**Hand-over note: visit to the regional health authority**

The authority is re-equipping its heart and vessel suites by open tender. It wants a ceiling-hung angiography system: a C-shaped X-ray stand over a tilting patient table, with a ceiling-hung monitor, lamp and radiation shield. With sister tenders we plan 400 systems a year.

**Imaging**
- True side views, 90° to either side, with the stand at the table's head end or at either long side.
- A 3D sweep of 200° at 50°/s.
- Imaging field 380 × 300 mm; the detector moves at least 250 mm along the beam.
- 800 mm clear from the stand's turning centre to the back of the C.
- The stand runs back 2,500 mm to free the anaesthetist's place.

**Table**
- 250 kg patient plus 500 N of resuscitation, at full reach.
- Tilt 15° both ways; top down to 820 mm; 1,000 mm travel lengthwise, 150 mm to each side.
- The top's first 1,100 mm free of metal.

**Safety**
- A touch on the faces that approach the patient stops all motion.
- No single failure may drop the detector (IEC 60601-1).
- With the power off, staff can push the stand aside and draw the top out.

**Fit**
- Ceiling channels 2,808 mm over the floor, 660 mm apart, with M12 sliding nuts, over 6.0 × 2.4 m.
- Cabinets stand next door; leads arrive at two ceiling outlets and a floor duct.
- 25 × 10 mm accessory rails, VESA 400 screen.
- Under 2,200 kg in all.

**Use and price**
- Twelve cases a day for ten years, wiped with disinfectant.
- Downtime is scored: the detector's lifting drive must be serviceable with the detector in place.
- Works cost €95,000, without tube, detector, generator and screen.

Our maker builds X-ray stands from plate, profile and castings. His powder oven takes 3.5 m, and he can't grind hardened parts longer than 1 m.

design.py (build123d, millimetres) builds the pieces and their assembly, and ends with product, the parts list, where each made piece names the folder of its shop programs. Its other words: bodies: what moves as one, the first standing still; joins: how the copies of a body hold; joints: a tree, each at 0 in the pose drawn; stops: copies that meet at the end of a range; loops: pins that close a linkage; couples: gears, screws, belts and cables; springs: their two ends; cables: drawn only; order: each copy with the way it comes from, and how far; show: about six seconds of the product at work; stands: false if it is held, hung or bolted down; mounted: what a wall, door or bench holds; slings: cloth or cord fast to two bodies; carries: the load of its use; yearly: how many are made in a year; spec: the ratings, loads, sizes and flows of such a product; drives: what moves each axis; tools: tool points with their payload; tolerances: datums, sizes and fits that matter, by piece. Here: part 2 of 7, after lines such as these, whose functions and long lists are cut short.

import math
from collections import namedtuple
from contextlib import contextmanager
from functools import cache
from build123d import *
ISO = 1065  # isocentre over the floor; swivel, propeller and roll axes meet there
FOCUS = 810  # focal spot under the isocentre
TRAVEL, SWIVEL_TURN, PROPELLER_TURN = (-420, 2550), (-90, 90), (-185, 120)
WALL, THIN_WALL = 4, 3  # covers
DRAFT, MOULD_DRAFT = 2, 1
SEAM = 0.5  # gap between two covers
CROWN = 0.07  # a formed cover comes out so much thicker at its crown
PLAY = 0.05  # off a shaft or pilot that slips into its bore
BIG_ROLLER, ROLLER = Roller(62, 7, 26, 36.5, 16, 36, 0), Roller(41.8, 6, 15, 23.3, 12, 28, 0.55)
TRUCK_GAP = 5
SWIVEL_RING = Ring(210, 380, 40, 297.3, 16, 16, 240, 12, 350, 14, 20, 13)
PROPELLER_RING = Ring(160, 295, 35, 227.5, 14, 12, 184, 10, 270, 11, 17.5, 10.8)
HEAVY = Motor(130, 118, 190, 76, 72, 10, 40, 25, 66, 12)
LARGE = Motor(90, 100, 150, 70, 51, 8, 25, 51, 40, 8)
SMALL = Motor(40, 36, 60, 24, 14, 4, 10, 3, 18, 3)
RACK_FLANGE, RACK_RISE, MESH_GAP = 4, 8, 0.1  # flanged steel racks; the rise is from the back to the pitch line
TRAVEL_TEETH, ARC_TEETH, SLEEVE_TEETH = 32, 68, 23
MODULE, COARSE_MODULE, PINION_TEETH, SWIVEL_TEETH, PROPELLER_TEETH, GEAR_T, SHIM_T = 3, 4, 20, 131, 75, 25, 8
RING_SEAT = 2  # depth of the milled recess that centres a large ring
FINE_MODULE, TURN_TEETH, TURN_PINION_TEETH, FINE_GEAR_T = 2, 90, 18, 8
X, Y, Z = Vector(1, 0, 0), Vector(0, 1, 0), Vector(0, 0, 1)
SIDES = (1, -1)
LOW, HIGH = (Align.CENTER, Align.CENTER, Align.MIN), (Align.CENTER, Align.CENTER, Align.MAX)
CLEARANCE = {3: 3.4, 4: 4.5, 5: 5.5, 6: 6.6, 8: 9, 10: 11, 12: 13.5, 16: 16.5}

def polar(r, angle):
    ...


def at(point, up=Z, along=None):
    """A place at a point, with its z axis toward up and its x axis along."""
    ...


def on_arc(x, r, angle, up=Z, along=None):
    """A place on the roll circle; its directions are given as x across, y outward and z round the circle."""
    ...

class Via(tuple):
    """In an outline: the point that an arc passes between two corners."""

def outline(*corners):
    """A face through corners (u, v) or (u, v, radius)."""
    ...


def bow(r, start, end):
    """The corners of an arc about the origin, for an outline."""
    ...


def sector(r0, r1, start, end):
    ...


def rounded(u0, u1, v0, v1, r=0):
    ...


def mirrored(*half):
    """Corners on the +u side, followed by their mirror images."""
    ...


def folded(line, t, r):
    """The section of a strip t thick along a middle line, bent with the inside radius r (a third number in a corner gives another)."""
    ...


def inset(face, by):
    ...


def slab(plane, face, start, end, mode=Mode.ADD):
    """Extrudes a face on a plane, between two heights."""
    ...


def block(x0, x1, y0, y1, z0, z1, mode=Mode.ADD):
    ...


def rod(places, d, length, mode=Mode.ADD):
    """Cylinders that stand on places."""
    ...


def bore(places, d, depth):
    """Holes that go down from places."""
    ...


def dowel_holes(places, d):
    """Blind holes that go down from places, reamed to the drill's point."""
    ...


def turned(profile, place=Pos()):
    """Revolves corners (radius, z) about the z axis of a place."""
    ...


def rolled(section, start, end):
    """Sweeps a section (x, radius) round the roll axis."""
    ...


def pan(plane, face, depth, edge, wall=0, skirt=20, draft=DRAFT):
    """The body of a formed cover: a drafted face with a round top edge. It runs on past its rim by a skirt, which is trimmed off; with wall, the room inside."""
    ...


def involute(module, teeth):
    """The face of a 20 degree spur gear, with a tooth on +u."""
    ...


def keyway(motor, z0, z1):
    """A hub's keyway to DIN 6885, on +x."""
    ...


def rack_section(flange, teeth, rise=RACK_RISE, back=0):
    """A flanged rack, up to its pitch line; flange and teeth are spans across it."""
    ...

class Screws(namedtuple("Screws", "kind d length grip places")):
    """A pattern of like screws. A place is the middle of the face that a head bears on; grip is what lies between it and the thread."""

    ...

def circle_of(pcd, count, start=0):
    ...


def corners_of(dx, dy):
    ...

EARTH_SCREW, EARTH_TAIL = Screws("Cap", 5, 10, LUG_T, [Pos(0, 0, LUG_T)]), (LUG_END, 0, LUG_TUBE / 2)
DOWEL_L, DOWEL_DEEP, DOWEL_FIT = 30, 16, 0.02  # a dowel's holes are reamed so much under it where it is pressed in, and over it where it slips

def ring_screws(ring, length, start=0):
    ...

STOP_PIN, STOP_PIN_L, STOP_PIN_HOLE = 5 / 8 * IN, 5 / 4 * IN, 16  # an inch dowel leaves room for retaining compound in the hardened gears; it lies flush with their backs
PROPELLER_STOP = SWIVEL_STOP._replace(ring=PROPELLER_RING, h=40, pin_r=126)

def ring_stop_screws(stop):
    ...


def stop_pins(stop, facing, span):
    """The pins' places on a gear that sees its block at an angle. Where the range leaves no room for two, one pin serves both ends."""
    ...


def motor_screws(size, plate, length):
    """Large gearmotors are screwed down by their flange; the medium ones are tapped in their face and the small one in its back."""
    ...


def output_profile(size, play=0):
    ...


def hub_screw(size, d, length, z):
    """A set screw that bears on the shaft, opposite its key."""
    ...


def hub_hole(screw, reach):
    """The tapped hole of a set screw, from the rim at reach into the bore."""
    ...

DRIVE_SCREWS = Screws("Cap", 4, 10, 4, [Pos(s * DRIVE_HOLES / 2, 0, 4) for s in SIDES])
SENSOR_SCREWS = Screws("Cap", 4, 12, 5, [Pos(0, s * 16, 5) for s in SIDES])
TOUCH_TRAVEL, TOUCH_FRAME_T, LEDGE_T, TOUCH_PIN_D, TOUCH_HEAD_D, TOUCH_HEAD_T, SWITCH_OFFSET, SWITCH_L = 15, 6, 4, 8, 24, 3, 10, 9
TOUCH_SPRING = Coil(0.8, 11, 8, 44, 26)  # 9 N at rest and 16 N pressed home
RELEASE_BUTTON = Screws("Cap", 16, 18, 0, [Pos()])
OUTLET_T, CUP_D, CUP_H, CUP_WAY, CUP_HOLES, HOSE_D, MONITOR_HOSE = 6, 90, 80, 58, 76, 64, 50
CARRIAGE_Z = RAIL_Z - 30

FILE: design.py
RING_STUD = Screws("Cap", 8, 12, 0, [at((0, 0, 0), -Z)])


def make_hose_ring(drop):
    with BuildPart() as ring:
        rod(Pos(), RING_STUD.d, RING_STUD.length)
        bore_at = at((0, -12, -drop), Y)
        rod(Pos(0, 0, -drop), 22, drop)
        rod(bore_at, HOSE_D + 16, 24)
        rod(bore_at, HOSE_D + 4, 24, Mode.SUBTRACT)
    return ring.part


# ---------------------------------------------------------------- L-arm; from here to the detector the origin is the isocentre
ARM_TOP, ARM_UNDER, ARM_X, ARM_JOINT, ARM_EDGE = 1455, 1250, 170, 900, 30
HUB_R, CAP_R, CAP_H = 245, 226, 48
LEG_FRONT, LEG_BACK, LEG_FOOT = 1365, 1620, -205
CORE_X, CORE_T, WEB_T, TOP_T = ARM_X - WALL, 10, 8, 20
LEG_WALL = 5
LEG_X = CORE_X + LEG_WALL
CORE_IN, CORE_TOP, CORE_UNDER = CORE_X - CORE_T, ARM_TOP - 5, ARM_UNDER + WALL + 30
SWIVEL_GEAR_Z = CARRIAGE_Z - ISO + RING_SEAT - SWIVEL_RING.width - SHIM_T - GEAR_T
NECK_D, NECK_H, PILOT_L = 268, SWIVEL_GEAR_Z - CORE_TOP, GEAR_T + SHIM_T + 6
NECK_BOLTS = Screws("Cap", 12, 130, TOP_T + NECK_H + GEAR_T + SHIM_T, [at((0, 0, CORE_TOP - TOP_T), -Z) * p for p in circle_of(SWIVEL_RING.inner_pcd, SWIVEL_RING.holes)])
GUIDE_BACK, BARREL_D, BARREL_L, BARREL_FLOOR = 1225, 244, 160, 24
BEARING_Y, BEARING_T = GUIDE_BACK + BARREL_L + GEAR_T + SHIM_T + PROPELLER_RING.width - RING_SEAT, 25
PROPELLER_CLOCK = 15  # keeps the ring's bolts clear of the pinion
PROPELLER_PLACE = at((0, BEARING_Y + RING_SEAT, 0), -Y) * Rot(0, 0, PROPELLER_CLOCK)
PROPELLER_BOLTS = ring_screws(PROPELLER_RING, 45).by(PROPELLER_PLACE)
PROPELLER_STOP_ANGLE = 30  # from the pinion
PROPELLER_STOP_PLACE, PROPELLER_PINS = at((0, BEARING_Y, 0), -Y, Z) * Rot(0, 0, -PROPELLER_STOP_ANGLE), stop_pins(PROPELLER_STOP, PROPELLER_STOP_ANGLE, PROPELLER_TURN)
PROPELLER_STOP_SCREWS = ring_stop_screws(PROPELLER_STOP).by(PROPELLER_STOP_PLACE)
PROPELLER_MOTOR = at((0, BEARING_Y + BEARING_T, COARSE_MODULE * (PROPELLER_TEETH + PINION_TEETH) / 2), -Y, -Z)
PROPELLER_MOTOR_SCREWS = motor_screws(HEAVY, 0, 30).by(PROPELLER_MOTOR)
PROPELLER_SENSOR = at((0, BEARING_Y, -COARSE_MODULE * (PROPELLER_TEETH / 2 + 1) - 9), -Y, Z)
FRONT_WEB = [(190, CORE_UNDER + WEB_T / 2), (975, CORE_UNDER + WEB_T / 2), (1068, 902), (1400, 362)]
BACK_WEB = [(885, 1400), (1110, 1400), (1236, 978), (1495, 420)]
BACK_RUN = (Vector(0, *BACK_WEB[3]) - Vector(0, *BACK_WEB[2])).normalized()
BACK_OUT = X.cross(BACK_RUN)
LEG_DRIVES = [at(Vector(x, *BACK_WEB[3]) - BACK_RUN * 120 + BACK_OUT * WEB_T / 2, BACK_OUT, -X) for x in (94, -94)]
LEG_EARTH = LEG_DRIVES[0] * at((-45, 170, 0), Z, -Y)
LEG_SCREWS = Screws("Button", 5, 12, LEG_WALL, [at((LEG_X, y, z), X) for y, z in ((1030, 1340), (1150, 940), (1330, 620), (1530, 180), (1530, -110))])
TRAY_POSTS = Screws("Cap", 5, 10, 0, [at((s * 100, y, CORE_UNDER), -Z) for s in SIDES for y in (280, 820)])
TRAY_SCREWS = Screws("Button", 5, 12, WALL, [p * Pos(0, 0, CORE_UNDER - ARM_UNDER) for p in TRAY_POSTS.places])
LID_SCREWS = Screws("Button", 5, 12, WALL, [Pos(s * 120, y, CORE_TOP + WALL) for s in SIDES for y in (200, 800)])
HOSE_IN, HOSE_OUT, HOSE_WAY, NOTCH_R = (40, 1392), (1440, 400), 72, 38  # y and z where the hoses meet the side plates
BARREL_WAY = BARREL_D + 8
LEG_ELBOW = at((-LEG_X - CROWN, *HOSE_OUT), -X, Y)
LEG_ELBOW_SCREWS = Screws("Cap", 5, 20, 6 + LEG_WALL + CROWN, [Pos(0, s * 56, 6) for s in SIDES])
LEG_BUTTON = RELEASE_BUTTON._replace(grip=LEG_WALL, places=[at((LEG_X, 1520, 50), X)])  # on both sides of the leg, at hand height
MIRROR_X = Plane.YZ


def make_arm_side():
    with BuildPart() as side:
        slab(Plane.YZ, outline((-140, CORE_TOP), (860, CORE_TOP), (880, 1415), (1125, 1415, 90), (1252, 983, 560), (1582, 276, 460), (1582, -168, 70), (1403, -168, 50), (1403, 316, 330),
                               (1051, 895, 530), (955, CORE_UNDER, 30), (-140, CORE_UNDER, 20)), CORE_IN, CORE_X)
        bore([at((CORE_X, *p), X) for p in (HOSE_IN, HOSE_OUT)], HOSE_WAY, CORE_T)
        LEG_SCREWS.tap(CORE_T)
        LEG_BUTTON.tap(CORE_T)
        LEG_ELBOW_SCREWS.by(Pos(2 * CORE_X - CORE_T, 0, 0) * LEG_ELBOW).tap(CORE_T)
    return side.part


def make_arm_top():
    with BuildPart() as top:
        slab(Plane.XY, outline(*mirrored((CORE_IN, 850), (CORE_IN, -140), (110, -170))), CORE_TOP - TOP_T, CORE_TOP)
        bore(Pos(0, 0, CORE_TOP), 190, TOP_T)
        slab(Plane.XY, rounded(-70, 70, 330, 740, 60), CORE_TOP - TOP_T, CORE_TOP, Mode.SUBTRACT)
        NECK_BOLTS.clear()
        LID_SCREWS.tap(TOP_T)
    return top.part


def make_front_web():
    with BuildPart() as web:
        slab(Plane.YZ, folded(FRONT_WEB, WEB_T, 2 * WEB_T), -CORE_IN, CORE_IN)
        TRAY_POSTS.tap(WEB_T)
    return web.part


def make_back_web():
    with BuildPart() as web:
        slab(Plane.YZ, folded(BACK_WEB, WEB_T, 2 * WEB_T), -CORE_IN, CORE_IN)
        DRIVE_SCREWS.by(*LEG_DRIVES).tap(WEB_T)
        EARTH_SCREW.by(LEG_EARTH).tap(WEB_T)
    return web.part


def make_bearing_plate():
    with BuildPart() as plate:
        slab(Plane.XZ, outline(*mirrored((CORE_IN, 280), (CORE_IN, -150), (90, -178))), -BEARING_Y - BEARING_T, -BEARING_Y)
        bore(PROPELLER_PLACE, PROPELLER_RING.pitch + PROPELLER_RING.roller, BEARING_T)
        rod(PROPELLER_PLACE, PROPELLER_RING.od + PLAY, RING_SEAT, Mode.SUBTRACT)
        rod(PROPELLER_MOTOR, HEAVY.pilot, BEARING_T, Mode.SUBTRACT)
        PROPELLER_BOLTS.tap(BEARING_T)
        PROPELLER_STOP_SCREWS.tap(BEARING_T)
        PROPELLER_MOTOR_SCREWS.tap(BEARING_T)
        SENSOR_SCREWS.by(PROPELLER_SENSOR).tap()
    return plate.part


def jacking_holes(ring, first_hole):
    """M8, to push the gear off its pilot."""
    return circle_of(ring.inner_pcd, 4, first_hole + 180 / ring.holes)


def make_ring_gear(ring, module, teeth, first_hole, pins):
    with BuildPart() as gear:
        extrude(involute(module, teeth), amount=GEAR_T)
        rod(Pos(), ring.bore, GEAR_T, Mode.SUBTRACT)
        rod(circle_of(ring.inner_pcd, ring.holes, first_hole), CLEARANCE[ring.screw], GEAR_T, Mode.SUBTRACT)
        rod(jacking_holes(ring, first_hole), 8, GEAR_T, Mode.SUBTRACT)
        rod(pins, STOP_PIN_HOLE, GEAR_T, Mode.SUBTRACT)
    return gear.part


def make_ring_shim(ring):  # keeps the gear off the outer ring
    with BuildPart() as shim:
        rod(Pos(), ring.pitch - ring.roller, SHIM_T)
        rod(Pos(), ring.bore + 1, SHIM_T, Mode.SUBTRACT)
        rod(circle_of(ring.inner_pcd, ring.holes), CLEARANCE[ring.screw], SHIM_T, Mode.SUBTRACT)
    return shim.part


def pilot_corners(ring, z):
    r = ring.bore / 2 - 2 * PLAY
    return (r, z), (r, z + PILOT_L - 1), (r - 1, z + PILOT_L), (r - 10, z + PILOT_L)


NECK_PROFILE = [(NECK_D / 2 - 1, 0), (NECK_D / 2, 1), (NECK_D / 2, NECK_H), *pilot_corners(SWIVEL_RING, NECK_H), (pilot_corners(SWIVEL_RING, 0)[-1][0], 0)]
BARREL_BORE = 202
BARREL_PROFILE = [(BARREL_BORE / 2, 0), (BARREL_D / 2 - 1, 0), (BARREL_D / 2, 1), (BARREL_D / 2, BARREL_L), *pilot_corners(PROPELLER_RING, BARREL_L),
                  (pilot_corners(PROPELLER_RING, 0)[-1][0], BARREL_L - BARREL_FLOOR), (BARREL_BORE / 2, BARREL_L - BARREL_FLOOR)]
BARREL = at((0, GUIDE_BACK, 0), Y)
BARREL_BOLTS = Screws("Cap", 10, 80, BARREL_FLOOR + GEAR_T + SHIM_T, [at((0, 0, BARREL_L - BARREL_FLOOR), -Z) * p for p in circle_of(PROPELLER_RING.inner_pcd, PROPELLER_RING.holes, PROPELLER_CLOCK)])
GUIDE_WALL = 28
GUIDE_BOLTS = Screws("Cap", 10, 50, GUIDE_WALL, [at((*polar(111, s * 90 + a), -GUIDE_WALL), -Z) for s in SIDES for a in (-45, -15, 15, 45)])
GUIDE_DOWEL, GUIDE_DOWELS = 12, circle_of(222, 2)  # they centre the guide on the barrel, and carry the propeller's torque; the second is a diamond pin


def make_swivel_neck():
    with BuildPart() as neck:
        turned(NECK_PROFILE)
        NECK_BOLTS.seen_from(Pos(0, 0, CORE_TOP)).clear()
    return neck.part


def make_propeller_barrel():
    with BuildPart() as barrel:
        turned(BARREL_PROFILE)
        BARREL_BOLTS.clear()
        GUIDE_BOLTS.tap()
        dowel_holes([p * FLIP for p in GUIDE_DOWELS], GUIDE_DOWEL - DOWEL_FIT)
    return barrel.part


Pinion = namedtuple("Pinion", "motor module teeth face hub screw")
SWIVEL_PINION = Pinion(LARGE, MODULE, PINION_TEETH, GEAR_T, 44, hub_screw(LARGE, 6, 10, 7.5))
PROPELLER_PINION = Pinion(HEAVY, COARSE_MODULE, PINION_TEETH, GEAR_T, 62, hub_screw(HEAVY, 8, 10, 20))
TURN_PINION = Pinion(SMALL, FINE_MODULE, TURN_PINION_TEETH, FINE_GEAR_T, 22, hub_screw(SMALL, 4, 6, 5))


def pinion_profile(size):
    r, hub, tip, seat = size.motor.shaft / 2, size.hub / 2, size.module * (size.teeth / 2 + 1), size.motor.seat
    return [(r + 0.5, 0), (hub - 0.5, 0), (hub, 0.5), (hub, seat - size.face), (tip, seat - size.face), (tip, seat), (r, seat), (r, 0.5)]


def cut_teeth(module, teeth, z0, z1):
    slab(Plane.XY, Face(Wire.make_circle(module * teeth), [involute(module, teeth).outer_wire()]), z0, z1, Mode.SUBTRACT)


def make_pinion(size):
    with BuildPart() as pinion:
        turned(pinion_profile(size))
        cut_teeth(size.module, size.teeth, size.motor.seat - size.face, size.motor.seat)
        keyway(size.motor, 0, size.motor.seat)
        hub_hole(size.screw, size.hub / 2)
    return pinion.part


DOWNWARD = Plane((0, 0, 0), x_dir=X, z_dir=-Z)  # its v runs along -y


def arm_plan(end, r):
    """The hub, flowing into the arm; seen from below."""
    x, blend, lean = ARM_X + 7, 400, 22
    hub = polar(HUB_R, -lean)
    corner = hub[1] - (hub[0] - x) / math.tan(math.radians(lean))
    return outline(hub, Via((0, HUB_R)), (-hub[0], hub[1]), (-x, corner, blend), (-x, -end, r), (x, -end, r), (x, corner, blend))


def arm_tray_body(wall=0):
    return pan(DOWNWARD.offset(-ARM_TOP), arm_plan(ARM_JOINT + 70, 50), ARM_TOP - ARM_UNDER, ARM_EDGE, wall)


def tray_notch():
    y, z = HOSE_IN
    return outline((y - NOTCH_R, ARM_TOP), (y - NOTCH_R, z), Via((y, z - NOTCH_R)), (y + NOTCH_R, z), (y + NOTCH_R, ARM_TOP))


def make_arm_tray():
    with BuildPart() as tray:
        add(arm_tray_body())
        add(arm_tray_body(WALL), mode=Mode.SUBTRACT)
        block(-300, 300, -300, ARM_JOINT - SEAM, ARM_UNDER, ARM_TOP, Mode.INTERSECT)
        slab(Plane.YZ, tray_notch(), ARM_X, 300, Mode.SUBTRACT)
        TRAY_SCREWS.clear()
    return tray.part


def make_arm_lid():
    with BuildPart() as lid:
        slab(DOWNWARD, inset(arm_plan(ARM_JOINT + WALL - SEAM, 8), WALL + 1), -CORE_TOP - WALL, -CORE_TOP)
        rod(Pos(0, 0, CORE_TOP), NECK_D + 2, WALL, Mode.SUBTRACT)
        LID_SCREWS.clear()
    return lid.part


CAP_LUG_T, CAP_LUGS = 12, [Rot(0, 0, 235 + 120 * k) for k in range(3)]
CAP_INSIDE = CAP_R - 18 - WALL - CAP_LUG_T / 2 * math.tan(math.radians(DRAFT))  # level with its screws
CAP_SCREW = Screws("Button", 4, 12, WALL + 0.4, [at((CAP_INSIDE + WALL + 0.25, 0, ARM_UNDER - CAP_LUG_T / 2), X)])


def hub_cap_body(wall=0):
    return pan(DOWNWARD.offset(-ARM_UNDER), Face(Wire.make_circle(CAP_R - 18)), CAP_H, 28, wall)


def make_hub_cap():
    with BuildPart() as cap:
        add(hub_cap_body())
        add(hub_cap_body(WALL), mode=Mode.SUBTRACT)
        block(-300, 300, -300, 300, ARM_UNDER - CAP_H, ARM_UNDER, Mode.INTERSECT)
        CAP_SCREW.by(*CAP_LUGS).clear()
    return cap.part


def make_cap_lug():
    with BuildPart() as lug:
        slab(Plane.XY, sector(CAP_INSIDE - 14, CAP_INSIDE - 0.25, -3, 3), ARM_UNDER - CAP_LUG_T, ARM_UNDER)
        CAP_SCREW.tap(14)
    return lug.part


LEG_OUTLINE = [(ARM_JOINT - 80, ARM_UNDER), (925, ARM_UNDER, 15), (1015, 880, 500), (LEG_FRONT, 310, 300), (LEG_FRONT, LEG_FOOT, 90), (LEG_BACK, LEG_FOOT, 110), (LEG_BACK, 285, 500),
               (1290, 995, 600), (1165, ARM_TOP, 130), (ARM_JOINT - 80, ARM_TOP)]


@cache
def leg_body(side, wall=0):
    body = pan(Plane.YZ, outline(*[c if len(c) > 2 else (*c, 35) for c in LEG_OUTLINE]), LEG_X, ARM_EDGE, wall)
    return body if side > 0 else body.mirror(MIRROR_X)


def make_leg_shell(side):
    with BuildPart() as shell:
        add(leg_body(side))
        add(leg_body(side, LEG_WALL), mode=Mode.SUBTRACT)
        block(side * SEAM / 2, side * LEG_X, ARM_JOINT, 1700, -300, 1500, Mode.INTERSECT)
        rod(BARREL, BARREL_WAY, LEG_FRONT - GUIDE_BACK + 25, Mode.SUBTRACT)
        both_sides(LEG_BUTTON).clear()
        if side > 0:
            LEG_SCREWS.clear()
        else:
            far_side(LEG_SCREWS).clear()
            LEG_ELBOW_SCREWS.by(LEG_ELBOW).clear()
            bore(LEG_ELBOW, HOSE_WAY, 2 * LEG_WALL)
    return shell.part


def far_side(screws):
    """The same pattern on the -x side."""
    flip = lambda v: Vector(-v.X, v.Y, v.Z)
    return screws._replace(places=[at(flip(p.position), flip(p.z_axis.direction)) for p in screws.places])


def both_sides(screws):
    return screws._replace(places=screws.places + far_side(screws).places)


def make_leg_bumper():
    with BuildPart() as bumper:
        slab(Plane.YZ, folded([(1128, 1380), (1235, 977, 520), (1453, 507)], 34, 0), 0, THIN_WALL)
    return bumper.part


LEG_ELBOW_OUT = 78  # from the leg's side to the hose


def make_leg_elbow():
    """z points away from the leg, y down."""
    with BuildPart() as elbow:
        slab(Plane.XY, rounded(-48, 48, -68, 68, 30), 0, 6)
        with BuildPart(mode=Mode.PRIVATE) as dome:
            slab(Plane.XY, rounded(-46, 46, -46, 46, 40), 0, LEG_ELBOW_OUT + 46)
            fillet(dome.edges().group_by(Axis.Z)[-1], 38)
        add(dome.part)
        rod(at((0, 0, LEG_ELBOW_OUT), Y), CUP_D - 8, 80)
        rod(Pos(), 76, LEG_ELBOW_OUT + 26, Mode.SUBTRACT)
        rod(at((0, 0, LEG_ELBOW_OUT), Y), HOSE_D + 2, 80, Mode.SUBTRACT)
        LEG_ELBOW_SCREWS.clear()
    return elbow.part


# ---------------------------------------------------------------- roll: the sleeve runs in the guide, and the arc in the sleeve
ARC_X, ARC_IN, ARC_OUT, ARC_WEB, ARC_FLANK, ARC_ENDS = 145, 900, 990, 960, 102, (-115, 82)
RACE_W, RACE_H, RACE_T, ARC_RACE, SLEEVE_RACE = 50, 22, 3.5, 945, 1029
RACE_BED = RACE_W + 0.6  # the groove; epoxy fills it round the race
ROLL_MIDDLE, SLEEVE_SPAN, NOSE_END, GUIDE_SPAN = -15, (-50, 32), -62, (-29.5, 4)  # at full roll the sleeve and its tapered nose stay 50 over the floor, at any angle of the propeller
SLEEVE_MIDDLE, SLEEVE_HALF = sum(SLEEVE_SPAN) / 2, (SLEEVE_SPAN[1] - SLEEVE_SPAN[0]) / 2
SLEEVE_X, SLEEVE_T, SLEEVE_IN, SLEEVE_OUT, SLEEVE_WEB = ARC_X + TRUCK_GAP, 30, 905, 1061, 16
GUIDE_X, GUIDE_POCKET = SLEEVE_X - RACE_H - TRUCK_GAP, 104
# One shaft drives arc and sleeve, each by a hardened pinion in a curved steel rack
SHAFT_R, ARC_PINION_R, SLEEVE_PINION_R = 1100, MODULE * ARC_TEETH / 2, FINE_MODULE * SLEEVE_TEETH / 2
ARC_RACK, SLEEVE_RACK = SHAFT_R - ARC_PINION_R, SHAFT_R - SLEEVE_PINION_R  # pitch radii
ARC_RACK_W, ARC_RACK_HALF, SLEEVE_RACK_W, SLEEVE_RACK_HALF, SLEEVE_PINION_W = 26, 93, 20, 21.5, 32
RACK_CLEAR = ARC_RACK + 2 * MODULE  # what the arc's teeth pass stays outside this radius
# The arc's rack is set on the races' jig, true to them within 0.1, and a bed of epoxy takes up what the rolled arc is out
ARC_RACK_X, RACK_BED_T, ARC_MESH_GAP, ARC_HUB = 32, 1, 0.3, (-30, 60)
# Each cheek reaches in behind the arc with a flange, and two backs join the flanges right up to the rollers; the slot between the backs is the pinion's way
FLANGE_X, FLANGE_R, BACK_X, BACK_OUT_R, BACK_SPANS = 40, (ARC_OUT + 3, ARC_OUT + 12), 88, RACK_CLEAR + 14, ((SLEEVE_SPAN[0] + 0.1, -38), (8, SLEEVE_SPAN[1] - 0.1))
BACK_CLEAR = BACK_OUT_R + 4
BACK_SCREWS = [Screws("Sunk", 6, 25, BACK_OUT_R - FLANGE_R[1], [on_arc(s * x, BACK_OUT_R, a, Y) for s in SIDES for x in (50, 78) for a in angles]) for angles in ((-48, -44, -40), (9, 13, 21, 30))]
ARC_RACK_SCREWS = Screws("Sunk", 5, 16, RACK_FLANGE + RACK_BED_T, [on_arc(s * 22, ARC_OUT + RACK_FLANGE, ROLL_MIDDLE + 13 * k, Y) for s in SIDES for k in range(-7, 8)])
SLEEVE_RACK_SCREWS = Screws("Sunk", 5, 16, RACK_FLANGE, [on_arc(SLEEVE_X + 8, SLEEVE_OUT + RACK_FLANGE, ROLL_MIDDLE + 8 * (k - 2.5), Y) for k in range(6)])
SHAFT_PER_ROLL = ARC_RACK / ARC_PINION_R
SLEEVE_PER_ROLL = SHAFT_PER_ROLL * SLEEVE_PINION_R / SLEEVE_RACK
FLIP = Rot(0, 180, 0)  # turns what is symmetric about the arc's middle over to the other side


def roller_studs(x, radius, angles, way, wall):
    """Of each pair of rollers one is set against the race's outer flange and one against its inner, and then locked by its nut."""
    return Screws("Cap", ROLLER.stud, ROLLER.stud_l, wall, [on_arc(x, radius, a, way, s * Y) for a, s in zip(angles, (1, -1, -1, 1))])


GUIDE_STUDS = {s: roller_studs(s * GUIDE_X, SLEEVE_RACE, (-27, -23, -3, 1), s * X, GUIDE_X - GUIDE_POCKET) for s in SIDES}
SLEEVE_STUDS = {s: roller_studs(s * SLEEVE_X, ARC_RACE, (-39.5, -35.5, 2.5, 6.5), -s * X, SLEEVE_WEB) for s in SIDES}
SLEEVE_END_T, SLEEVE_DOWEL, TRIM_T, NOSE_T = 15, 10, 2, 20
SLEEVE_END_SCREWS = Screws("Sunk", 8, 35, SLEEVE_END_T, [Pos(s * (SLEEVE_X + SLEEVE_T / 2), r, SLEEVE_END_T) for s in SIDES for r in (980, 1020)])
SLEEVE_DOWELS = [Pos(s * (SLEEVE_X + SLEEVE_T / 2), r, -DOWEL_L / 2) for s in SIDES for r in (916, 1046)]  # they carry the arc's weight across when it lies on its side
SLEEVE_ENDS = [Rot(SLEEVE_SPAN[1], 0, 0), Rot(SLEEVE_SPAN[0], 0, 0) * FLIP]
WIPER_T, WIPER_GAP = 4, 0.8
WIPER_SCREWS = Screws("Button", 4, 12, WIPER_T, [Pos(s * 135, ARC_OUT + 22, SLEEVE_END_T + WIPER_T) for s in SIDES])
TRIM_SCREWS, NOSE_SCREWS = [Screws("Button", 4, 12, TRIM_T, [on_arc(SLEEVE_X + SLEEVE_T + TRIM_T, r, a, X) for r, a in places])
                            for places in ([(r, a) for r in (917, 970) for a in (-46, -10, 28)], [(945, -53), (945, -60)])]
RACE_STOP_T, RACE_STOP_ARC = 15, 1.7  # the sleeve's rollers meet these blocks 1.6 degrees past the ends of the roll
ARC_MIDDLE, ARC_HALF = sum(ARC_ENDS) / 2, (ARC_ENDS[1] - ARC_ENDS[0]) / 2
ARC_RACES = [Rot(ARC_MIDDLE, 0, 0) * turn * Pos(ARC_X - RACE_H, 0, 0) for turn in (Pos(), FLIP)]
RACE_STOPS = [Rot(s * (ARC_HALF - RACE_STOP_ARC / 2), 0, 0) for s in SIDES]
RACE_STOP_SCREW = Screws("Sunk", 10, 35, RACE_T + RACE_STOP_T, [at((RACE_T + RACE_STOP_T, ARC_RACE, 0), X)])
SHAFT = on_arc(0, SHAFT_R, ROLL_MIDDLE, X, Y)  # z along the shaft, x outward, y up round the circle
ROLL_BEARING, SHAFT_WAY = (25, 47, 12), 42  # 6005
BEARING_SEAT, KEY_SLOT = ROLL_BEARING[1] - 0.02, LARGE.key - 0.04  # N7 and P9
SHAFT_ENDS, SHAFT_KEYS, KEY_LENGTHS, KEY_SEAT = (-GUIDE_X, 245), (0, SLEEVE_X - RACE_H + SLEEVE_PINION_W / 2, 212), (56, 28, 56), 4
POD_X, POD_T, POD_W, POD_ENDS, POD_H, POD_WAY = 188, 8, 176, (-92, 262), 112, 246
POD_SCREWS = Screws("Sunk", 8, 90, POD_X + POD_T - GUIDE_X, [Pos(u, v, POD_X + POD_T) for u, v in ((30, -66), (-8, 66), (55, 170), (-10, 170))])
NIP_U, NIP_W, NIP_T = (-18, 47), 100, 8
NIP_SCREWS = Screws("Sunk", 4, 16, POD_T, [Pos(16, s * (NIP_W - NIP_T) / 2, POD_X + POD_T) for s in SIDES])
BAFFLE_T, BAFFLE_X = 3, GUIDE_POCKET - 12
BAFFLE_SCREWS = Screws("Cap", 5, 12, BAFFLE_T, [at((s * 60, GUIDE_BACK - GUIDE_WALL - BAFFLE_T, 20), -Y) for s in SIDES])
GUIDE_RING, GUIDE_RING_DROP = at((-GUIDE_X, 1190, -30), X, Z), 102
ROLL_MOTOR = at((0, 0, POD_X + POD_T), -Z, Y)
ROLL_MOTOR_SCREWS = motor_screws(LARGE, 0, 20).by(ROLL_MOTOR)
POD_POSTS = Screws("Cap", 5, 10, 0, [Pos(u, v, POD_X + POD_T) for u, v in ((-54, 120), (54, 120))])
POD_COVER_SCREWS = Screws("Button", 5, 12, THIN_WALL, [p * Pos(0, 0, POD_H) for p in POD_POSTS.places])


def drafted(face, half):
    """Leans in by a degree on both sides of the parting."""
    return Solid.extrude_taper(Plane.YZ * face, X * half, 1).fuse(Solid.extrude_taper(-(Plane.YZ * face), -X * half, 1))


def guide_casting(stock=0):
    """As cast; the flange at its back is faced flat."""
    back = GUIDE_BACK + 4
    return drafted(outline(*bow(RACK_CLEAR, *GUIDE_SPAN), polar(1068, GUIDE_SPAN[1]), (1058, 162, 20), (back, 162, 30), (back, -302, 150), (*polar(1160, GUIDE_SPAN[0]), 50)), GUIDE_X + stock)


def guide_pocket():
    """The core; it runs out through the open side as its print."""
    back = GUIDE_BACK - GUIDE_WALL
    return outline((790, 140), (back, 140, 12), (back, -296, 130), (998, -539, 30), (*polar(BACK_CLEAR, GUIDE_SPAN[0] + 1.1), 5), polar(BACK_CLEAR + 3, GUIDE_SPAN[0] - 3), (790, -503))


def guide_core():
    with BuildPart() as core:
        slab(Plane.YZ, guide_pocket(), -GUIDE_POCKET, GUIDE_POCKET)
        fillet([e for e in core.edges() if abs(e.center().X) > 1 and e.center().Y > 820], 5)
    return core.part

def make_roll_guide():
    with BuildPart() as guide:
        add(guide_casting())
        split(bisect_by=Plane.XZ.offset(-GUIDE_BACK), keep=Keep.TOP)
        add(guide_core(), mode=Mode.SUBTRACT)
        for side in SIDES:
            seat = SHAFT * at((0, 0, side * GUIDE_X), side * Z)
            bore(seat, BEARING_SEAT, ROLL_BEARING[2])
            bore(seat, SHAFT_WAY, GUIDE_X)
            bore(GUIDE_STUDS[side].places, ROLLER.stud + DOWEL_FIT, GUIDE_X - GUIDE_POCKET)
        bore(BARREL * Pos(0, 45, 0), 25, GUIDE_WALL)  # cable ways
        bore(SHAFT * Pos(0, POD_WAY, GUIDE_X), 20, GUIDE_X)
        dowel_holes([BARREL * p for p in GUIDE_DOWELS], GUIDE_DOWEL + DOWEL_FIT)
        RING_STUD.by(GUIDE_RING).tap()
        POD_SCREWS.by(SHAFT).tap(GUIDE_X - GUIDE_POCKET)
        GUIDE_BOLTS.by(BARREL).clear()
        BAFFLE_SCREWS.tap()
    return guide.part


def make_guide_baffle():  # keeps hands from the arc's pinion
    back = GUIDE_BACK - GUIDE_WALL - BAFFLE_T / 2
    with BuildPart() as baffle:
        slab(Plane.YZ, folded([(BACK_CLEAR, 0), (back, 0), (back, 32)], BAFFLE_T, BAFFLE_T), -BAFFLE_X, BAFFLE_X)
        BAFFLE_SCREWS.clear()
    return baffle.part


def sleeve_section(side):
    """The trough in its outer face takes the rollers' nuts."""
    x0, x1, lip, web = SLEEVE_X, SLEEVE_X + SLEEVE_T, SLEEVE_X - RACE_H, SLEEVE_X + SLEEVE_WEB
    low, high = SLEEVE_RACE - RACE_BED / 2, SLEEVE_RACE + RACE_BED / 2
    return outline(*[(side * x, *rest) for x, *rest in (
        (x0, SLEEVE_IN, 2), (x1, SLEEVE_IN, 5), (x1, ARC_RACE - 17), (web, ARC_RACE - 17), (web, ARC_RACE + 17), (x1, ARC_RACE + 17), (x1, SLEEVE_OUT, 12), (lip, SLEEVE_OUT), (lip, high), (x0, high), (x0, low),
        (lip, low), (lip, FLANGE_R[1]), (FLANGE_X, FLANGE_R[1]), (FLANGE_X, FLANGE_R[0]), (x0, FLANGE_R[0], 6))])


def make_sleeve_cheek(side):
    with BuildPart() as cheek:
        rolled(sleeve_section(side), *SLEEVE_SPAN)
        bore(SLEEVE_STUDS[side].places, ROLLER.stud + DOWEL_FIT, SLEEVE_WEB)
        dowel_holes([end * p * Pos(0, 0, DOWEL_L / 2) for end in SLEEVE_ENDS for p in SLEEVE_DOWELS if p.position.X * side * end.x_axis.direction.X > 0], SLEEVE_DOWEL - DOWEL_FIT)
        for screws in (SLEEVE_END_SCREWS.by(*SLEEVE_ENDS), both_sides(TRIM_SCREWS), SLEEVE_RACK_SCREWS):
            screws.tap()
        for screws in BACK_SCREWS:
            screws.tap()
    return cheek.part


def back_section():
    """The groove passes the rack's teeth."""
    return outline(*mirrored((FLANGE_X - 22, RACK_CLEAR), (FLANGE_X - 18, FLANGE_R[1]), (BACK_X, FLANGE_R[1]), (BACK_X, BACK_OUT_R, 2)))


def make_sleeve_back(which):
    with BuildPart() as back:
        rolled(back_section(), *BACK_SPANS[which])
        BACK_SCREWS[which]._replace(grip=BACK_SCREWS[which].grip + 1).clear()
    return back.part


def make_rack_wiper():  # sweeps drapes and lines off the rack before it runs into the sleeve
    steps = ((ARC_RACK_W / 2 + 1, ARC_RACK + MODULE), (ARC_RACK_W / 2 + 1, ARC_OUT + RACK_FLANGE), (ARC_RACK_X + 1, ARC_OUT + RACK_FLANGE), (ARC_RACK_X + 1, ARC_OUT), (ARC_X, ARC_OUT))
    with BuildPart() as wiper:
        slab(Plane.XY, outline(*mirrored(*[(x, r + WIPER_GAP) for x, r in steps], (ARC_X, ARC_OUT + 40, 8))), SLEEVE_END_T, SLEEVE_END_T + WIPER_T)
        WIPER_SCREWS.clear()
    return wiper.part


def make_sleeve_end():
    with BuildPart() as end:
        x, notch = SLEEVE_X + SLEEVE_T, ARC_RACK_W / 2 + 5
        extrude(outline(*mirrored((x, SLEEVE_OUT, 12), (x, SLEEVE_IN, 5), (SLEEVE_X, SLEEVE_IN, 2), (SLEEVE_X, ARC_OUT + 7, 3), (notch, ARC_OUT + 7, 3), (notch, RACK_CLEAR, 3))), amount=SLEEVE_END_T)
        SLEEVE_END_SCREWS.clear()
        WIPER_SCREWS.tap()
        rod(SLEEVE_DOWELS, SLEEVE_DOWEL - DOWEL_FIT, DOWEL_L, Mode.SUBTRACT)
    return end.part


def make_sleeve_nose():
    """The tapered fairing under the sleeve's lower end."""
    root = [tuple((SLEEVE_ENDS[1] * Pos(0, r, SLEEVE_END_T + SEAM)).position)[1:] for r in (SLEEVE_IN, SLEEVE_OUT)]
    with BuildPart() as nose:
        slab(Plane.YZ, outline(*root, (*polar(ARC_OUT + 10, NOSE_END), 20), polar(SLEEVE_IN, NOSE_END), Via(polar(SLEEVE_IN, (NOSE_END + SLEEVE_SPAN[0]) / 2))), SLEEVE_X + SLEEVE_T - NOSE_T, SLEEVE_X + SLEEVE_T)
        NOSE_SCREWS.tap(NOSE_T)
    return nose.part


def make_sleeve_trim():
    """Closes the trough, and comes off for setting the rollers."""
    with BuildPart() as trim:
        slab(Plane.YZ, sector(SLEEVE_IN + 5, SLEEVE_IN + 72, NOSE_END, SLEEVE_SPAN[1]), SLEEVE_X + SLEEVE_T, SLEEVE_X + SLEEVE_T + TRIM_T)
        TRIM_SCREWS.clear()
        NOSE_SCREWS.clear()
    return trim.part


def make_race(radius, half):
    """A steel channel with its back on x = 0, open toward +x. It is hardened clamped to a former, and bedded in epoxy on a jig that holds its radius."""
    w = RACE_W / 2
    with BuildPart() as race:
        rolled(outline(*[(x, radius + r) for r, x in mirrored((w, 0), (w, RACE_H), (w - RACE_T, RACE_H), (w - RACE_T, RACE_T))]), -half, half)
        if radius == ARC_RACE:
            RACE_STOP_SCREW.by(*RACE_STOPS).clear()
    return race.part


def make_race_stop():
    with BuildPart() as stop:
        slab(Plane.YZ, sector(ARC_RACE - ROLLER.d / 2, ARC_RACE + ROLLER.d / 2, -RACE_STOP_ARC / 2, RACE_STOP_ARC / 2), RACE_T, RACE_T + RACE_STOP_T)
        RACE_STOP_SCREW.clear()
    return stop.part


def make_arc_rack():
    with BuildPart() as rack:
        rolled(rack_section((-ARC_RACK_X, ARC_RACK_X), (-ARC_RACK_W / 2, ARC_RACK_W / 2), ARC_RACK - ARC_OUT, ARC_OUT), ROLL_MIDDLE - ARC_RACK_HALF, ROLL_MIDDLE + ARC_RACK_HALF)
        ARC_RACK_SCREWS.clear()
    return rack.part


def make_rack_bed():
    with BuildPart() as bed:
        rolled(rounded(-ARC_RACK_X, ARC_RACK_X, ARC_OUT - RACK_BED_T, ARC_OUT), ROLL_MIDDLE - ARC_RACK_HALF, ROLL_MIDDLE + ARC_RACK_HALF)
        ARC_RACK_SCREWS._replace(grip=RACK_FLANGE + 2 * RACK_BED_T).clear()
    return bed.part


def make_sleeve_rack():
    lip = SLEEVE_X - RACE_H
    with BuildPart() as rack:
        rolled(rack_section((lip, SLEEVE_X + 16), (lip, lip + SLEEVE_RACK_W), SLEEVE_RACK - SLEEVE_OUT, SLEEVE_OUT), ROLL_MIDDLE - SLEEVE_RACK_HALF, ROLL_MIDDLE + SLEEVE_RACK_HALF)
        SLEEVE_RACK_SCREWS.clear()
    return rack.part


def make_roll_shaft():
    with BuildPart() as shaft:
        rod(Pos(0, 0, SHAFT_ENDS[0]), LARGE.shaft, SHAFT_ENDS[1] - SHAFT_ENDS[0])
        with BuildSketch(Plane.YZ.offset(LARGE.shaft / 2)):
            for z, length in zip(SHAFT_KEYS, KEY_LENGTHS):
                with Locations((0, z)):
                    SlotOverall(length, KEY_SLOT, rotation=90)
        extrude(amount=-KEY_SEAT, mode=Mode.SUBTRACT)
    return shaft.part


def make_parallel_key(length):
    with BuildPart() as key:
        with BuildSketch(Plane.YZ.offset(LARGE.shaft / 2 - KEY_SEAT)):
            SlotOverall(length - PLAY, LARGE.key - 0.01, rotation=90)
        extrude(amount=7)
    return key.part


def shaft_screw(z, way):
    return Screws("Set", 6, 6, 0, [at(way * (LARGE.shaft / 2 + 6) + Z * z, way)])


HOLLOW_SCREW, ARC_PINION_SCREW, SLEEVE_PINION_SCREW = shaft_screw(22, Y), shaft_screw(45, -X), shaft_screw(SLEEVE_PINION_W - 6, -Y)


def make_hollow_output():
    profile = output_profile(LARGE)
    with BuildPart() as output:
        turned([*profile, (profile[-1][0], 30), (0, 30)])
        bore(Pos(0, 0, 30), LARGE.shaft + PLAY, 82)
        keyway(LARGE, -52, 30)
        hub_hole(HOLLOW_SCREW, profile[-1][0])
    return output.part


def make_arc_pinion():
    r, w, hole = ARC_PINION_R - ARC_MESH_GAP, ARC_RACK_W / 2, (LARGE.shaft + PLAY) / 2
    with BuildPart() as pinion:
        turned([(hole, ARC_HUB[0]), (22, ARC_HUB[0]), (22, -5), (r - 14, -5), (r - 14, -w), (r, -w), (r, w), (r - 14, w), (r - 14, 5), (22, 5), (22, ARC_HUB[1]), (hole, ARC_HUB[1])])
        keyway(LARGE, *ARC_HUB)
        hub_hole(ARC_PINION_SCREW, 22)
    return pinion.part


SPACER_D, SPACER_FLOAT = 32, 0.2
SPACER_LENGTHS = [GUIDE_X - ROLL_BEARING[2] - abs(end) - SPACER_FLOAT for end in ARC_HUB]


def spacer_profile(length):
    inner, outer = LARGE.shaft / 2 + 0.1, SPACER_D / 2
    return [(inner + 0.5, 0), (outer - 0.5, 0), (outer, 0.5), (outer, length - 0.5), (outer - 0.5, length), (inner + 0.5, length), (inner, length - 0.5), (inner, 0.5)]


def make_pinion_spacer(length):  # one on each side shuts the arc's pinion in between the bearings' inner rings
    with BuildPart() as spacer:
        turned(spacer_profile(length))
    return spacer.part


def make_ball_ring(outer):
    d, od, b = ROLL_BEARING
    with BuildPart() as ring:
        rod(Pos(), od if outer else 32, b)
        rod(Pos(), 32.5 if outer else d, b, Mode.SUBTRACT)
    return ring.part


POD_POST_PROFILE = [(4.5, 0), (9.5, 0), (10, 0.5), (10, POD_X - GUIDE_X - 0.5), (9.5, POD_X - GUIDE_X), (4.5, POD_X - GUIDE_X)]


def make_pod_post():
    with BuildPart() as post:
        turned(POD_POST_PROFILE)
    return post.part


def make_nip_guard():  # keeps fingers from the sleeve's pinion
    with BuildPart() as guard:
        slab(Plane.XY, rounded(*NIP_U, -NIP_W / 2, NIP_W / 2), GUIDE_X + 2, POD_X)
        slab(Plane.XY, rounded(NIP_U[0], NIP_U[1] - NIP_T, NIP_T - NIP_W / 2, NIP_W / 2 - NIP_T), GUIDE_X + 2, POD_X, Mode.SUBTRACT)
        NIP_SCREWS.tap()
        bore(at((0, -NIP_W / 2, POD_X + POD_T - HOLLOW_SCREW.places[0].position.Z), -Y), 7, NIP_T)  # for the motor's set screw and its key
    return guard.part


def pod_outline():
    return rounded(-POD_W / 2, POD_W / 2, *POD_ENDS, 80)


def make_pod_plate():
    with BuildPart() as plate:
        slab(Plane.XY, pod_outline(), POD_X, POD_X + POD_T)
        rod(ROLL_MOTOR, LARGE.pilot + 0.5, POD_T, Mode.SUBTRACT)
        rod(Pos(0, POD_WAY, POD_X), 20, POD_T, Mode.SUBTRACT)
        POD_SCREWS.clear()
        NIP_SCREWS.clear()
        ROLL_MOTOR_SCREWS.tap(POD_T)
        POD_POSTS.tap(POD_T)
    return plate.part


def pod_body(wall=0):
    return pan(Plane.XY.offset(POD_X + POD_T), pod_outline(), POD_H, 22, wall)


def make_pod_cover():
    with BuildPart() as cover:
        add(pod_body())
        add(pod_body(THIN_WALL), mode=Mode.SUBTRACT)
        block(-POD_W, POD_W, -300, 300, POD_X + POD_T + SEAM, POD_X + POD_T + POD_H, Mode.INTERSECT)
        POD_COVER_SCREWS.clear()
    return cover.part


# ---------------------------------------------------------------- arc, tube and collimator
CRADLE_T, FLANK_PLAY = 20, 1  # the rolled channel stands so far clear of the plates on each side
CRADLE_X = ARC_FLANK - CRADLE_T / 2
TIP_T = 16
TIP_SCREWS = Screws("Button", 5, 12, THIN_WALL, [Pos(s * 112, r, THIN_WALL) for s in SIDES for r in (916, 974)])
ARC_TIPS = [Rot(ARC_ENDS[1], 0, 0), Rot(ARC_ENDS[0], 0, 0) * FLIP]
LINER_ENDS, LINER_SEAMS, ELBOW_ANGLE, ELBOW_WAY = (-50, 52), (-70, 70), 31, 90
LINER_SCREWS = Screws("Button", 4, 12, THIN_WALL + PLAY, [on_arc(s * 112, ARC_IN - THIN_WALL - PLAY, a, -Y) for s in SIDES for a in (-47, -24, 0, 21, 49)])
RISER_T, RISER_X = 20, 124  # the elbow stands on a neck, and passes the sleeve with 25 or more of room for fingers
ELBOW = on_arc(0, ARC_IN - THIN_WALL - RISER_T, ELBOW_ANGLE, -Y, X)  # z toward the isocentre, y up round the arc
ELBOW_X, ELBOW_W, ELBOW_H, ELBOW_HOSE, ELBOW_T, ELBOW_EDGE = (-395, 130), 160, 108, -315, 8, 22
ELBOW_SEAT = ARC_IN - THIN_WALL - math.sqrt((ARC_IN - THIN_WALL) ** 2 - ELBOW_W ** 2 / 4)  # the neck spans the liner's hollow
ELBOW_FLOOR, ELBOW_RUN = ELBOW_SEAT + ELBOW_T, 52
ELBOW_MOUTH = at((ELBOW_HOSE, (ELBOW_RUN - ELBOW_FLOOR) * math.tan(math.radians(ELBOW_ANGLE)) - ELBOW_W / 2, ELBOW_RUN), (0, *polar(1, 180 - ELBOW_ANGLE)))  # points straight down
ELBOW_SCREWS = Screws("Cap", 5, 45, ELBOW_FLOOR + RISER_T + THIN_WALL - 2, [Pos(0, 0, ELBOW_FLOOR) * p for p in corners_of(224, 100)])
ELBOW_POSTS = Screws("Cap", 5, 10, 0, [Pos(x, 42, ELBOW_FLOOR) for x in (-350, -130, 80)])
ELBOW_COVER_SCREWS = Screws("Button", 5, 12, THIN_WALL, [Pos(p.position.X, p.position.Y, ELBOW_H) for p in ELBOW_POSTS.places])


def back_screws(*angles):
    """They come through the back of the arc, into the edges of the plates that stand in it."""
    return Screws("Sunk", 8, 50, ARC_OUT - ARC_WEB, [on_arc(CRADLE_X, ARC_OUT, a, Y) for a in angles])


TUBE_BOLTS, LIFT_BOLTS = back_screws(-100, -97.5, -82.5, -80), back_screws(69, 72, 75, 78)
TUBE_Z, TUBE_D, TUBE_L, SEAT_Z, SEAT_T = -FOCUS - 35, 220, 470, -715, 15
SEAT_TOP = SEAT_Z + SEAT_T
SEAT_SHIM, SEAT_WASHER, SEAT_HOLE = 1, 4, 13  # the beam is aimed here: the seat slides 2.5 each way on its screws, and is levelled by its shims
SEAT_SCREWS = Screws("Cap", 8, 35, SEAT_WASHER + SEAT_T + SEAT_SHIM, [Pos(CRADLE_X, s * 125, SEAT_TOP + SEAT_WASHER) for s in SIDES])
TUBE_SCREWS = Screws("Sunk", 8, 30, SEAT_T, [Pos(0, 0, SEAT_TOP) * p for p in corners_of(100, 100)])
TURNTABLE_W, COLLIMATOR_D, COLLIMATOR_H, TURNTABLE_H, BEAM_HOOD_H, BEAM_WINDOW = 170, 160, 162, 40, 185, 166
TURNTABLE_SCREWS = Screws("Cap", 6, 20, 8, [Pos(0, 0, SEAT_TOP + 8) * p for p in corners_of(120, 196)])
TURNTABLE_TOP, BEAM_WAY = SEAT_TOP + TURNTABLE_H + 13, 70
LINER_BREAK = 0.3  # the liner's long edges are deburred
TURNTABLE_BORE, DOSE_CHAMBER = 90, (120, 100)  # they pass the whole field with the detector at its nearest
COLLIMATOR_SCREWS = Screws("Cap", 6, 20, 10, [Pos(0, 0, TURNTABLE_TOP + 10) * p for p in circle_of(144, 4)])
TUBE_COVER_SCREWS = Screws("Button", 5, 12, WALL, [Pos(0, 0, SEAT_TOP + WALL) * p for p in corners_of(100, 280)])
BEAM_TOP = SEAT_TOP + BEAM_HOOD_H
BEAM_HOOD_SCREWS = Screws("Button", 4, 8, THIN_WALL, [Pos(0, 0, BEAM_TOP + THIN_WALL) * p for p in corners_of(160, 164)])
HOOD_PINS = [at((i * 68, j * 68, BEAM_TOP - TOUCH_FRAME_T), -Z, j * Y) for i, j in ((1, 1), (1, -1), (-1, -1), (-1, 1))]
HOOD_LEDGE = BEAM_TOP - TOUCH_FRAME_T - TOUCH_SPRING.fitted
HOOD_POSTS = Screws("Cap", 6, 12, 0, [Pos(0, 0, SEAT_TOP) * p for p in corners_of(64, 206)])
HOOD_LEDGE_SCREWS = Screws("Button", 6, 12, LEDGE_T, [p * Pos(0, 0, HOOD_LEDGE - SEAT_TOP) for p in HOOD_POSTS.places])
TUBE_EARTH = at((30, 85, SEAT_Z), -Z, Y)
HV_SOCKETS = [at((s * 38, TUBE_L / 2, TUBE_Z + 20), Y) for s in SIDES]
STATOR_PLUG = at((0, TUBE_L / 2, TUBE_Z - 18), Y)


def arc_section():
    groove, low, high = ARC_X - RACE_H, ARC_RACE - RACE_BED / 2, ARC_RACE + RACE_BED / 2
    flank, bed = ARC_FLANK + FLANK_PLAY, ARC_RACK_X + 0.5
    skin = outline(*mirrored((flank, ARC_WEB), (flank, ARC_IN + 3), (flank + 1, ARC_IN), (ARC_X, ARC_IN), (ARC_X, low), (groove, low), (groove, high), (ARC_X, high), (ARC_X, ARC_OUT, 10),
                             (bed, ARC_OUT), (bed, ARC_OUT - RACK_BED_T)))
    return Face(skin.outer_wire(), [rounded(u0, u1, ARC_WEB + 7, ARC_OUT - 7, 4).outer_wire() for u0, u1 in ((-78, -30), (-14, 14), (30, 78))])


def make_arc():
    with BuildPart() as arc:
        rolled(arc_section(), *ARC_ENDS)
        for screws in (TUBE_BOLTS, LIFT_BOLTS):
            both_sides(screws).clear()
        for screws in (TIP_SCREWS.by(*ARC_TIPS), LINER_SCREWS, ELBOW_SCREWS.by(ELBOW), ARC_RACK_SCREWS):
            screws.tap()
        RACE_STOP_SCREW.by(*RACE_STOPS).by(*ARC_RACES).tap(ARC_X - RACE_H - ARC_FLANK)
    return arc.part


def arc_tip_body(wall=0):
    """With the wells of its screws."""
    with BuildPart() as body:
        add(pan(Plane.XY, rounded(-ARC_X, ARC_X, ARC_IN, ARC_OUT, 10), TIP_T, 6, wall, 0, DRAFT))
        with Locations(*[p * Pos(0, 0, -wall) for p in TIP_SCREWS.places]):
            Cone(5.5 + wall, 6 + wall, TIP_T, align=LOW, mode=Mode.SUBTRACT)
    return body.part


def make_arc_tip():
    with BuildPart() as tip:
        add(arc_tip_body())
        add(arc_tip_body(THIN_WALL), mode=Mode.SUBTRACT)
        TIP_SCREWS.clear()
    return tip.part


def make_arc_liner():
    """Bonded with epoxy to the bare lands of both flanks, it closes the channel into a box that doesn't twist when the arc lies on its side."""
    with BuildPart() as liner:
        rolled(outline(*mirrored((ARC_X - LINER_BREAK, ARC_IN - THIN_WALL), (ARC_X, ARC_IN - THIN_WALL + LINER_BREAK), (ARC_X, ARC_IN))), *LINER_ENDS)
        for x in LINER_SEAMS:
            revolve(Rot(LINER_ENDS[0], 0, 0) * rounded(x - 0.3, x + 0.3, ARC_IN - THIN_WALL - 1, ARC_IN - THIN_WALL + 0.3), axis=Axis.X, revolution_arc=LINER_ENDS[1] - LINER_ENDS[0], mode=Mode.SUBTRACT)
        LINER_SCREWS.clear()
        ELBOW_SCREWS._replace(grip=ELBOW_FLOOR + RISER_T + 2 * THIN_WALL).by(ELBOW).clear()
        bore(ELBOW * Pos(0, 0, 5 - RISER_T), ELBOW_WAY, 15)
    return liner.part


def make_elbow_neck():
    with BuildPart() as neck:
        slab(Plane.XY, rounded(-RISER_X, RISER_X, -ELBOW_W / 2, ELBOW_W / 2, 30), ELBOW_SEAT - RISER_T, ELBOW_SEAT)
        bore(Pos(0, 0, ELBOW_SEAT), ELBOW_WAY, RISER_T)
        ELBOW_SCREWS.clear()
        ELBOW_POSTS._replace(grip=ELBOW_T + RISER_T).clear()
    return neck.part


def make_elbow_plate():
    with BuildPart() as plate:
        slab(Plane.XY, rounded(*ELBOW_X, -ELBOW_W / 2, ELBOW_W / 2, 36), ELBOW_SEAT, ELBOW_FLOOR)
        bore(Pos(0, 0, ELBOW_FLOOR), ELBOW_WAY, ELBOW_T)
        ELBOW_SCREWS.clear()
        ELBOW_POSTS.tap(ELBOW_T)
    return plate.part


def arc_elbow_body(wall=0):
    """Its underside leans so far that it lies level."""
    with BuildPart() as body:
        for z in (ELBOW_FLOOR, ELBOW_H - wall):
            side, under = [(z - ELBOW_FLOOR) * math.tan(math.radians(a)) + wall / math.cos(math.radians(a)) for a in (DRAFT, ELBOW_ANGLE)]
            with BuildSketch(Plane.XY.offset(z)):
                add(rounded(ELBOW_X[0] + side, ELBOW_X[1] - side, under - ELBOW_W / 2, ELBOW_W / 2 - side, 36 - wall))
        loft(ruled=True)
        fillet(body.edges().group_by(Axis.Z)[-1], ELBOW_EDGE - wall)
    return body.part


def hose_way():
    return at((ELBOW_HOSE, 0, ELBOW_RUN), -Y) * Cone(27, 29, ELBOW_W, align=LOW, mode=Mode.PRIVATE)


def make_arc_elbow():
    """Leads the hose in from the side."""
    with BuildPart() as elbow:
        add(arc_elbow_body())
        add(arc_elbow_body(THIN_WALL), mode=Mode.SUBTRACT)
        add(hose_way(), mode=Mode.SUBTRACT)
        ELBOW_COVER_SCREWS.clear()
    return elbow.part


def make_hose_socket():
    with BuildPart() as socket:
        turned([(HOSE_D / 2 + 1, 0), (HOSE_D / 2 + 8, 0), (HOSE_D / 2 + 8, 5), (HOSE_D / 2 + 4, 9), (HOSE_D / 2 + 4, 50), (HOSE_D / 2 + 1, 50)])
    return socket.part


def make_tube_cradle():
    with BuildPart() as cradle:
        slab(Plane.YZ, outline(*bow(ARC_WEB, -102, -95.8), (-97, SEAT_Z - 30, 10), (97, SEAT_Z - 30, 10), *bow(ARC_WEB, -84.2, -78), (195, -790), (145, SEAT_Z - SEAT_SHIM), (-145, SEAT_Z - SEAT_SHIM), (-195, -790)),
             ARC_FLANK - CRADLE_T, ARC_FLANK)
        TUBE_BOLTS.tap()
        SEAT_SCREWS.tap()
    return cradle.part


def make_tube_seat():
    with BuildPart() as seat:
        slab(Plane.XY, rounded(-ARC_FLANK - 3, ARC_FLANK + 3, -152, 152, 10), SEAT_Z, SEAT_TOP)
        bore(Pos(0, 0, SEAT_TOP), BEAM_WAY, SEAT_T)
        bore(Pos(0, 125, SEAT_TOP), 20, SEAT_T)  # collimator lead
        bore(both_sides(SEAT_SCREWS).places, SEAT_HOLE, SEAT_SCREWS.grip)
        TUBE_SCREWS.clear()
        TURNTABLE_SCREWS.tap(SEAT_T)
        HOOD_POSTS.tap(SEAT_T)
        TUBE_COVER_SCREWS.tap(SEAT_T)
        EARTH_SCREW.by(TUBE_EARTH).tap()
    return seat.part


def make_xray_tube():
    r, drum, end = TUBE_D / 2, 85, TUBE_L / 2
    with BuildPart() as tube:
        turned([(0, -end), (78, -end, 12), (78, -drum), (r, -drum, 12), (r, drum, 12), (78, drum), (78, end, 6), (0, end)], at((0, 0, TUBE_Z), Y))
        slab(Plane.XY, rounded(-65, 65, -65, 65, 12), TUBE_Z, SEAT_Z)
        bore(Pos(0, 0, SEAT_Z), 50, 20)  # beam window
        rod(HV_SOCKETS, 52, 22)
        rod([at((s * 30, end, TUBE_Z - 35), Y) for s in SIDES], 18, 16)  # oil couplings
        rod(STATOR_PLUG, 20, 16)  # anode motor and thermal switch
        TUBE_SCREWS.tap()
    return tube.part


def turntable_ring(play=0):
    """Where the turntable's output runs in its case."""
    top = SEAT_TOP + TURNTABLE_H
    return [(0, top - 24 - play), (62 + play, top - 24 - play), (62 + play, top - 12 + play), (55 + play, top - 12 + play), (55 + play, top + 1)]


def make_turntable():
    half = TURNTABLE_W / 2
    with BuildPart() as case:
        slab(Plane.XY, rounded(-half, half, -110, 110, 10), SEAT_TOP, SEAT_TOP + 8)
        for side in SIDES:
            block(-45, 45, side * 88, side * 110, SEAT_TOP, SEAT_TOP + 8, Mode.SUBTRACT)
        rod(Pos(0, 0, SEAT_TOP), COLLIMATOR_D, TURNTABLE_H)
        revolve(Plane.XZ * outline(*turntable_ring(PLAY), (0, SEAT_TOP + TURNTABLE_H + 1)), axis=Axis.Z, mode=Mode.SUBTRACT)
        rod(Pos(0, 0, SEAT_TOP), TURNTABLE_BORE, TURNTABLE_H, Mode.SUBTRACT)
        TURNTABLE_SCREWS.clear()
    return case.part


def make_turntable_output():
    r = COLLIMATOR_D / 2
    with BuildPart() as output:
        turned([*turntable_ring(), (r, SEAT_TOP + TURNTABLE_H + 1), (r, TURNTABLE_TOP), (0, TURNTABLE_TOP)])
        bore(Pos(0, 0, TURNTABLE_TOP), TURNTABLE_BORE, TURNTABLE_TOP - SEAT_TOP)
        COLLIMATOR_SCREWS.tap()
    return output.part


def make_collimator():  # it turns with the detector, inside the hood
    top = SEAT_TOP + COLLIMATOR_H
    with BuildPart() as collimator:
        rod(Pos(0, 0, TURNTABLE_TOP), COLLIMATOR_D, top - TURNTABLE_TOP)
        with Locations((0, 0, top)):
            Box(*DOSE_CHAMBER, THIN_WALL, align=LOW)
        rod(COLLIMATOR_SCREWS.places, 20, COLLIMATOR_H, Mode.SUBTRACT)  # ways for the driver
        COLLIMATOR_SCREWS.clear()
    return collimator.part
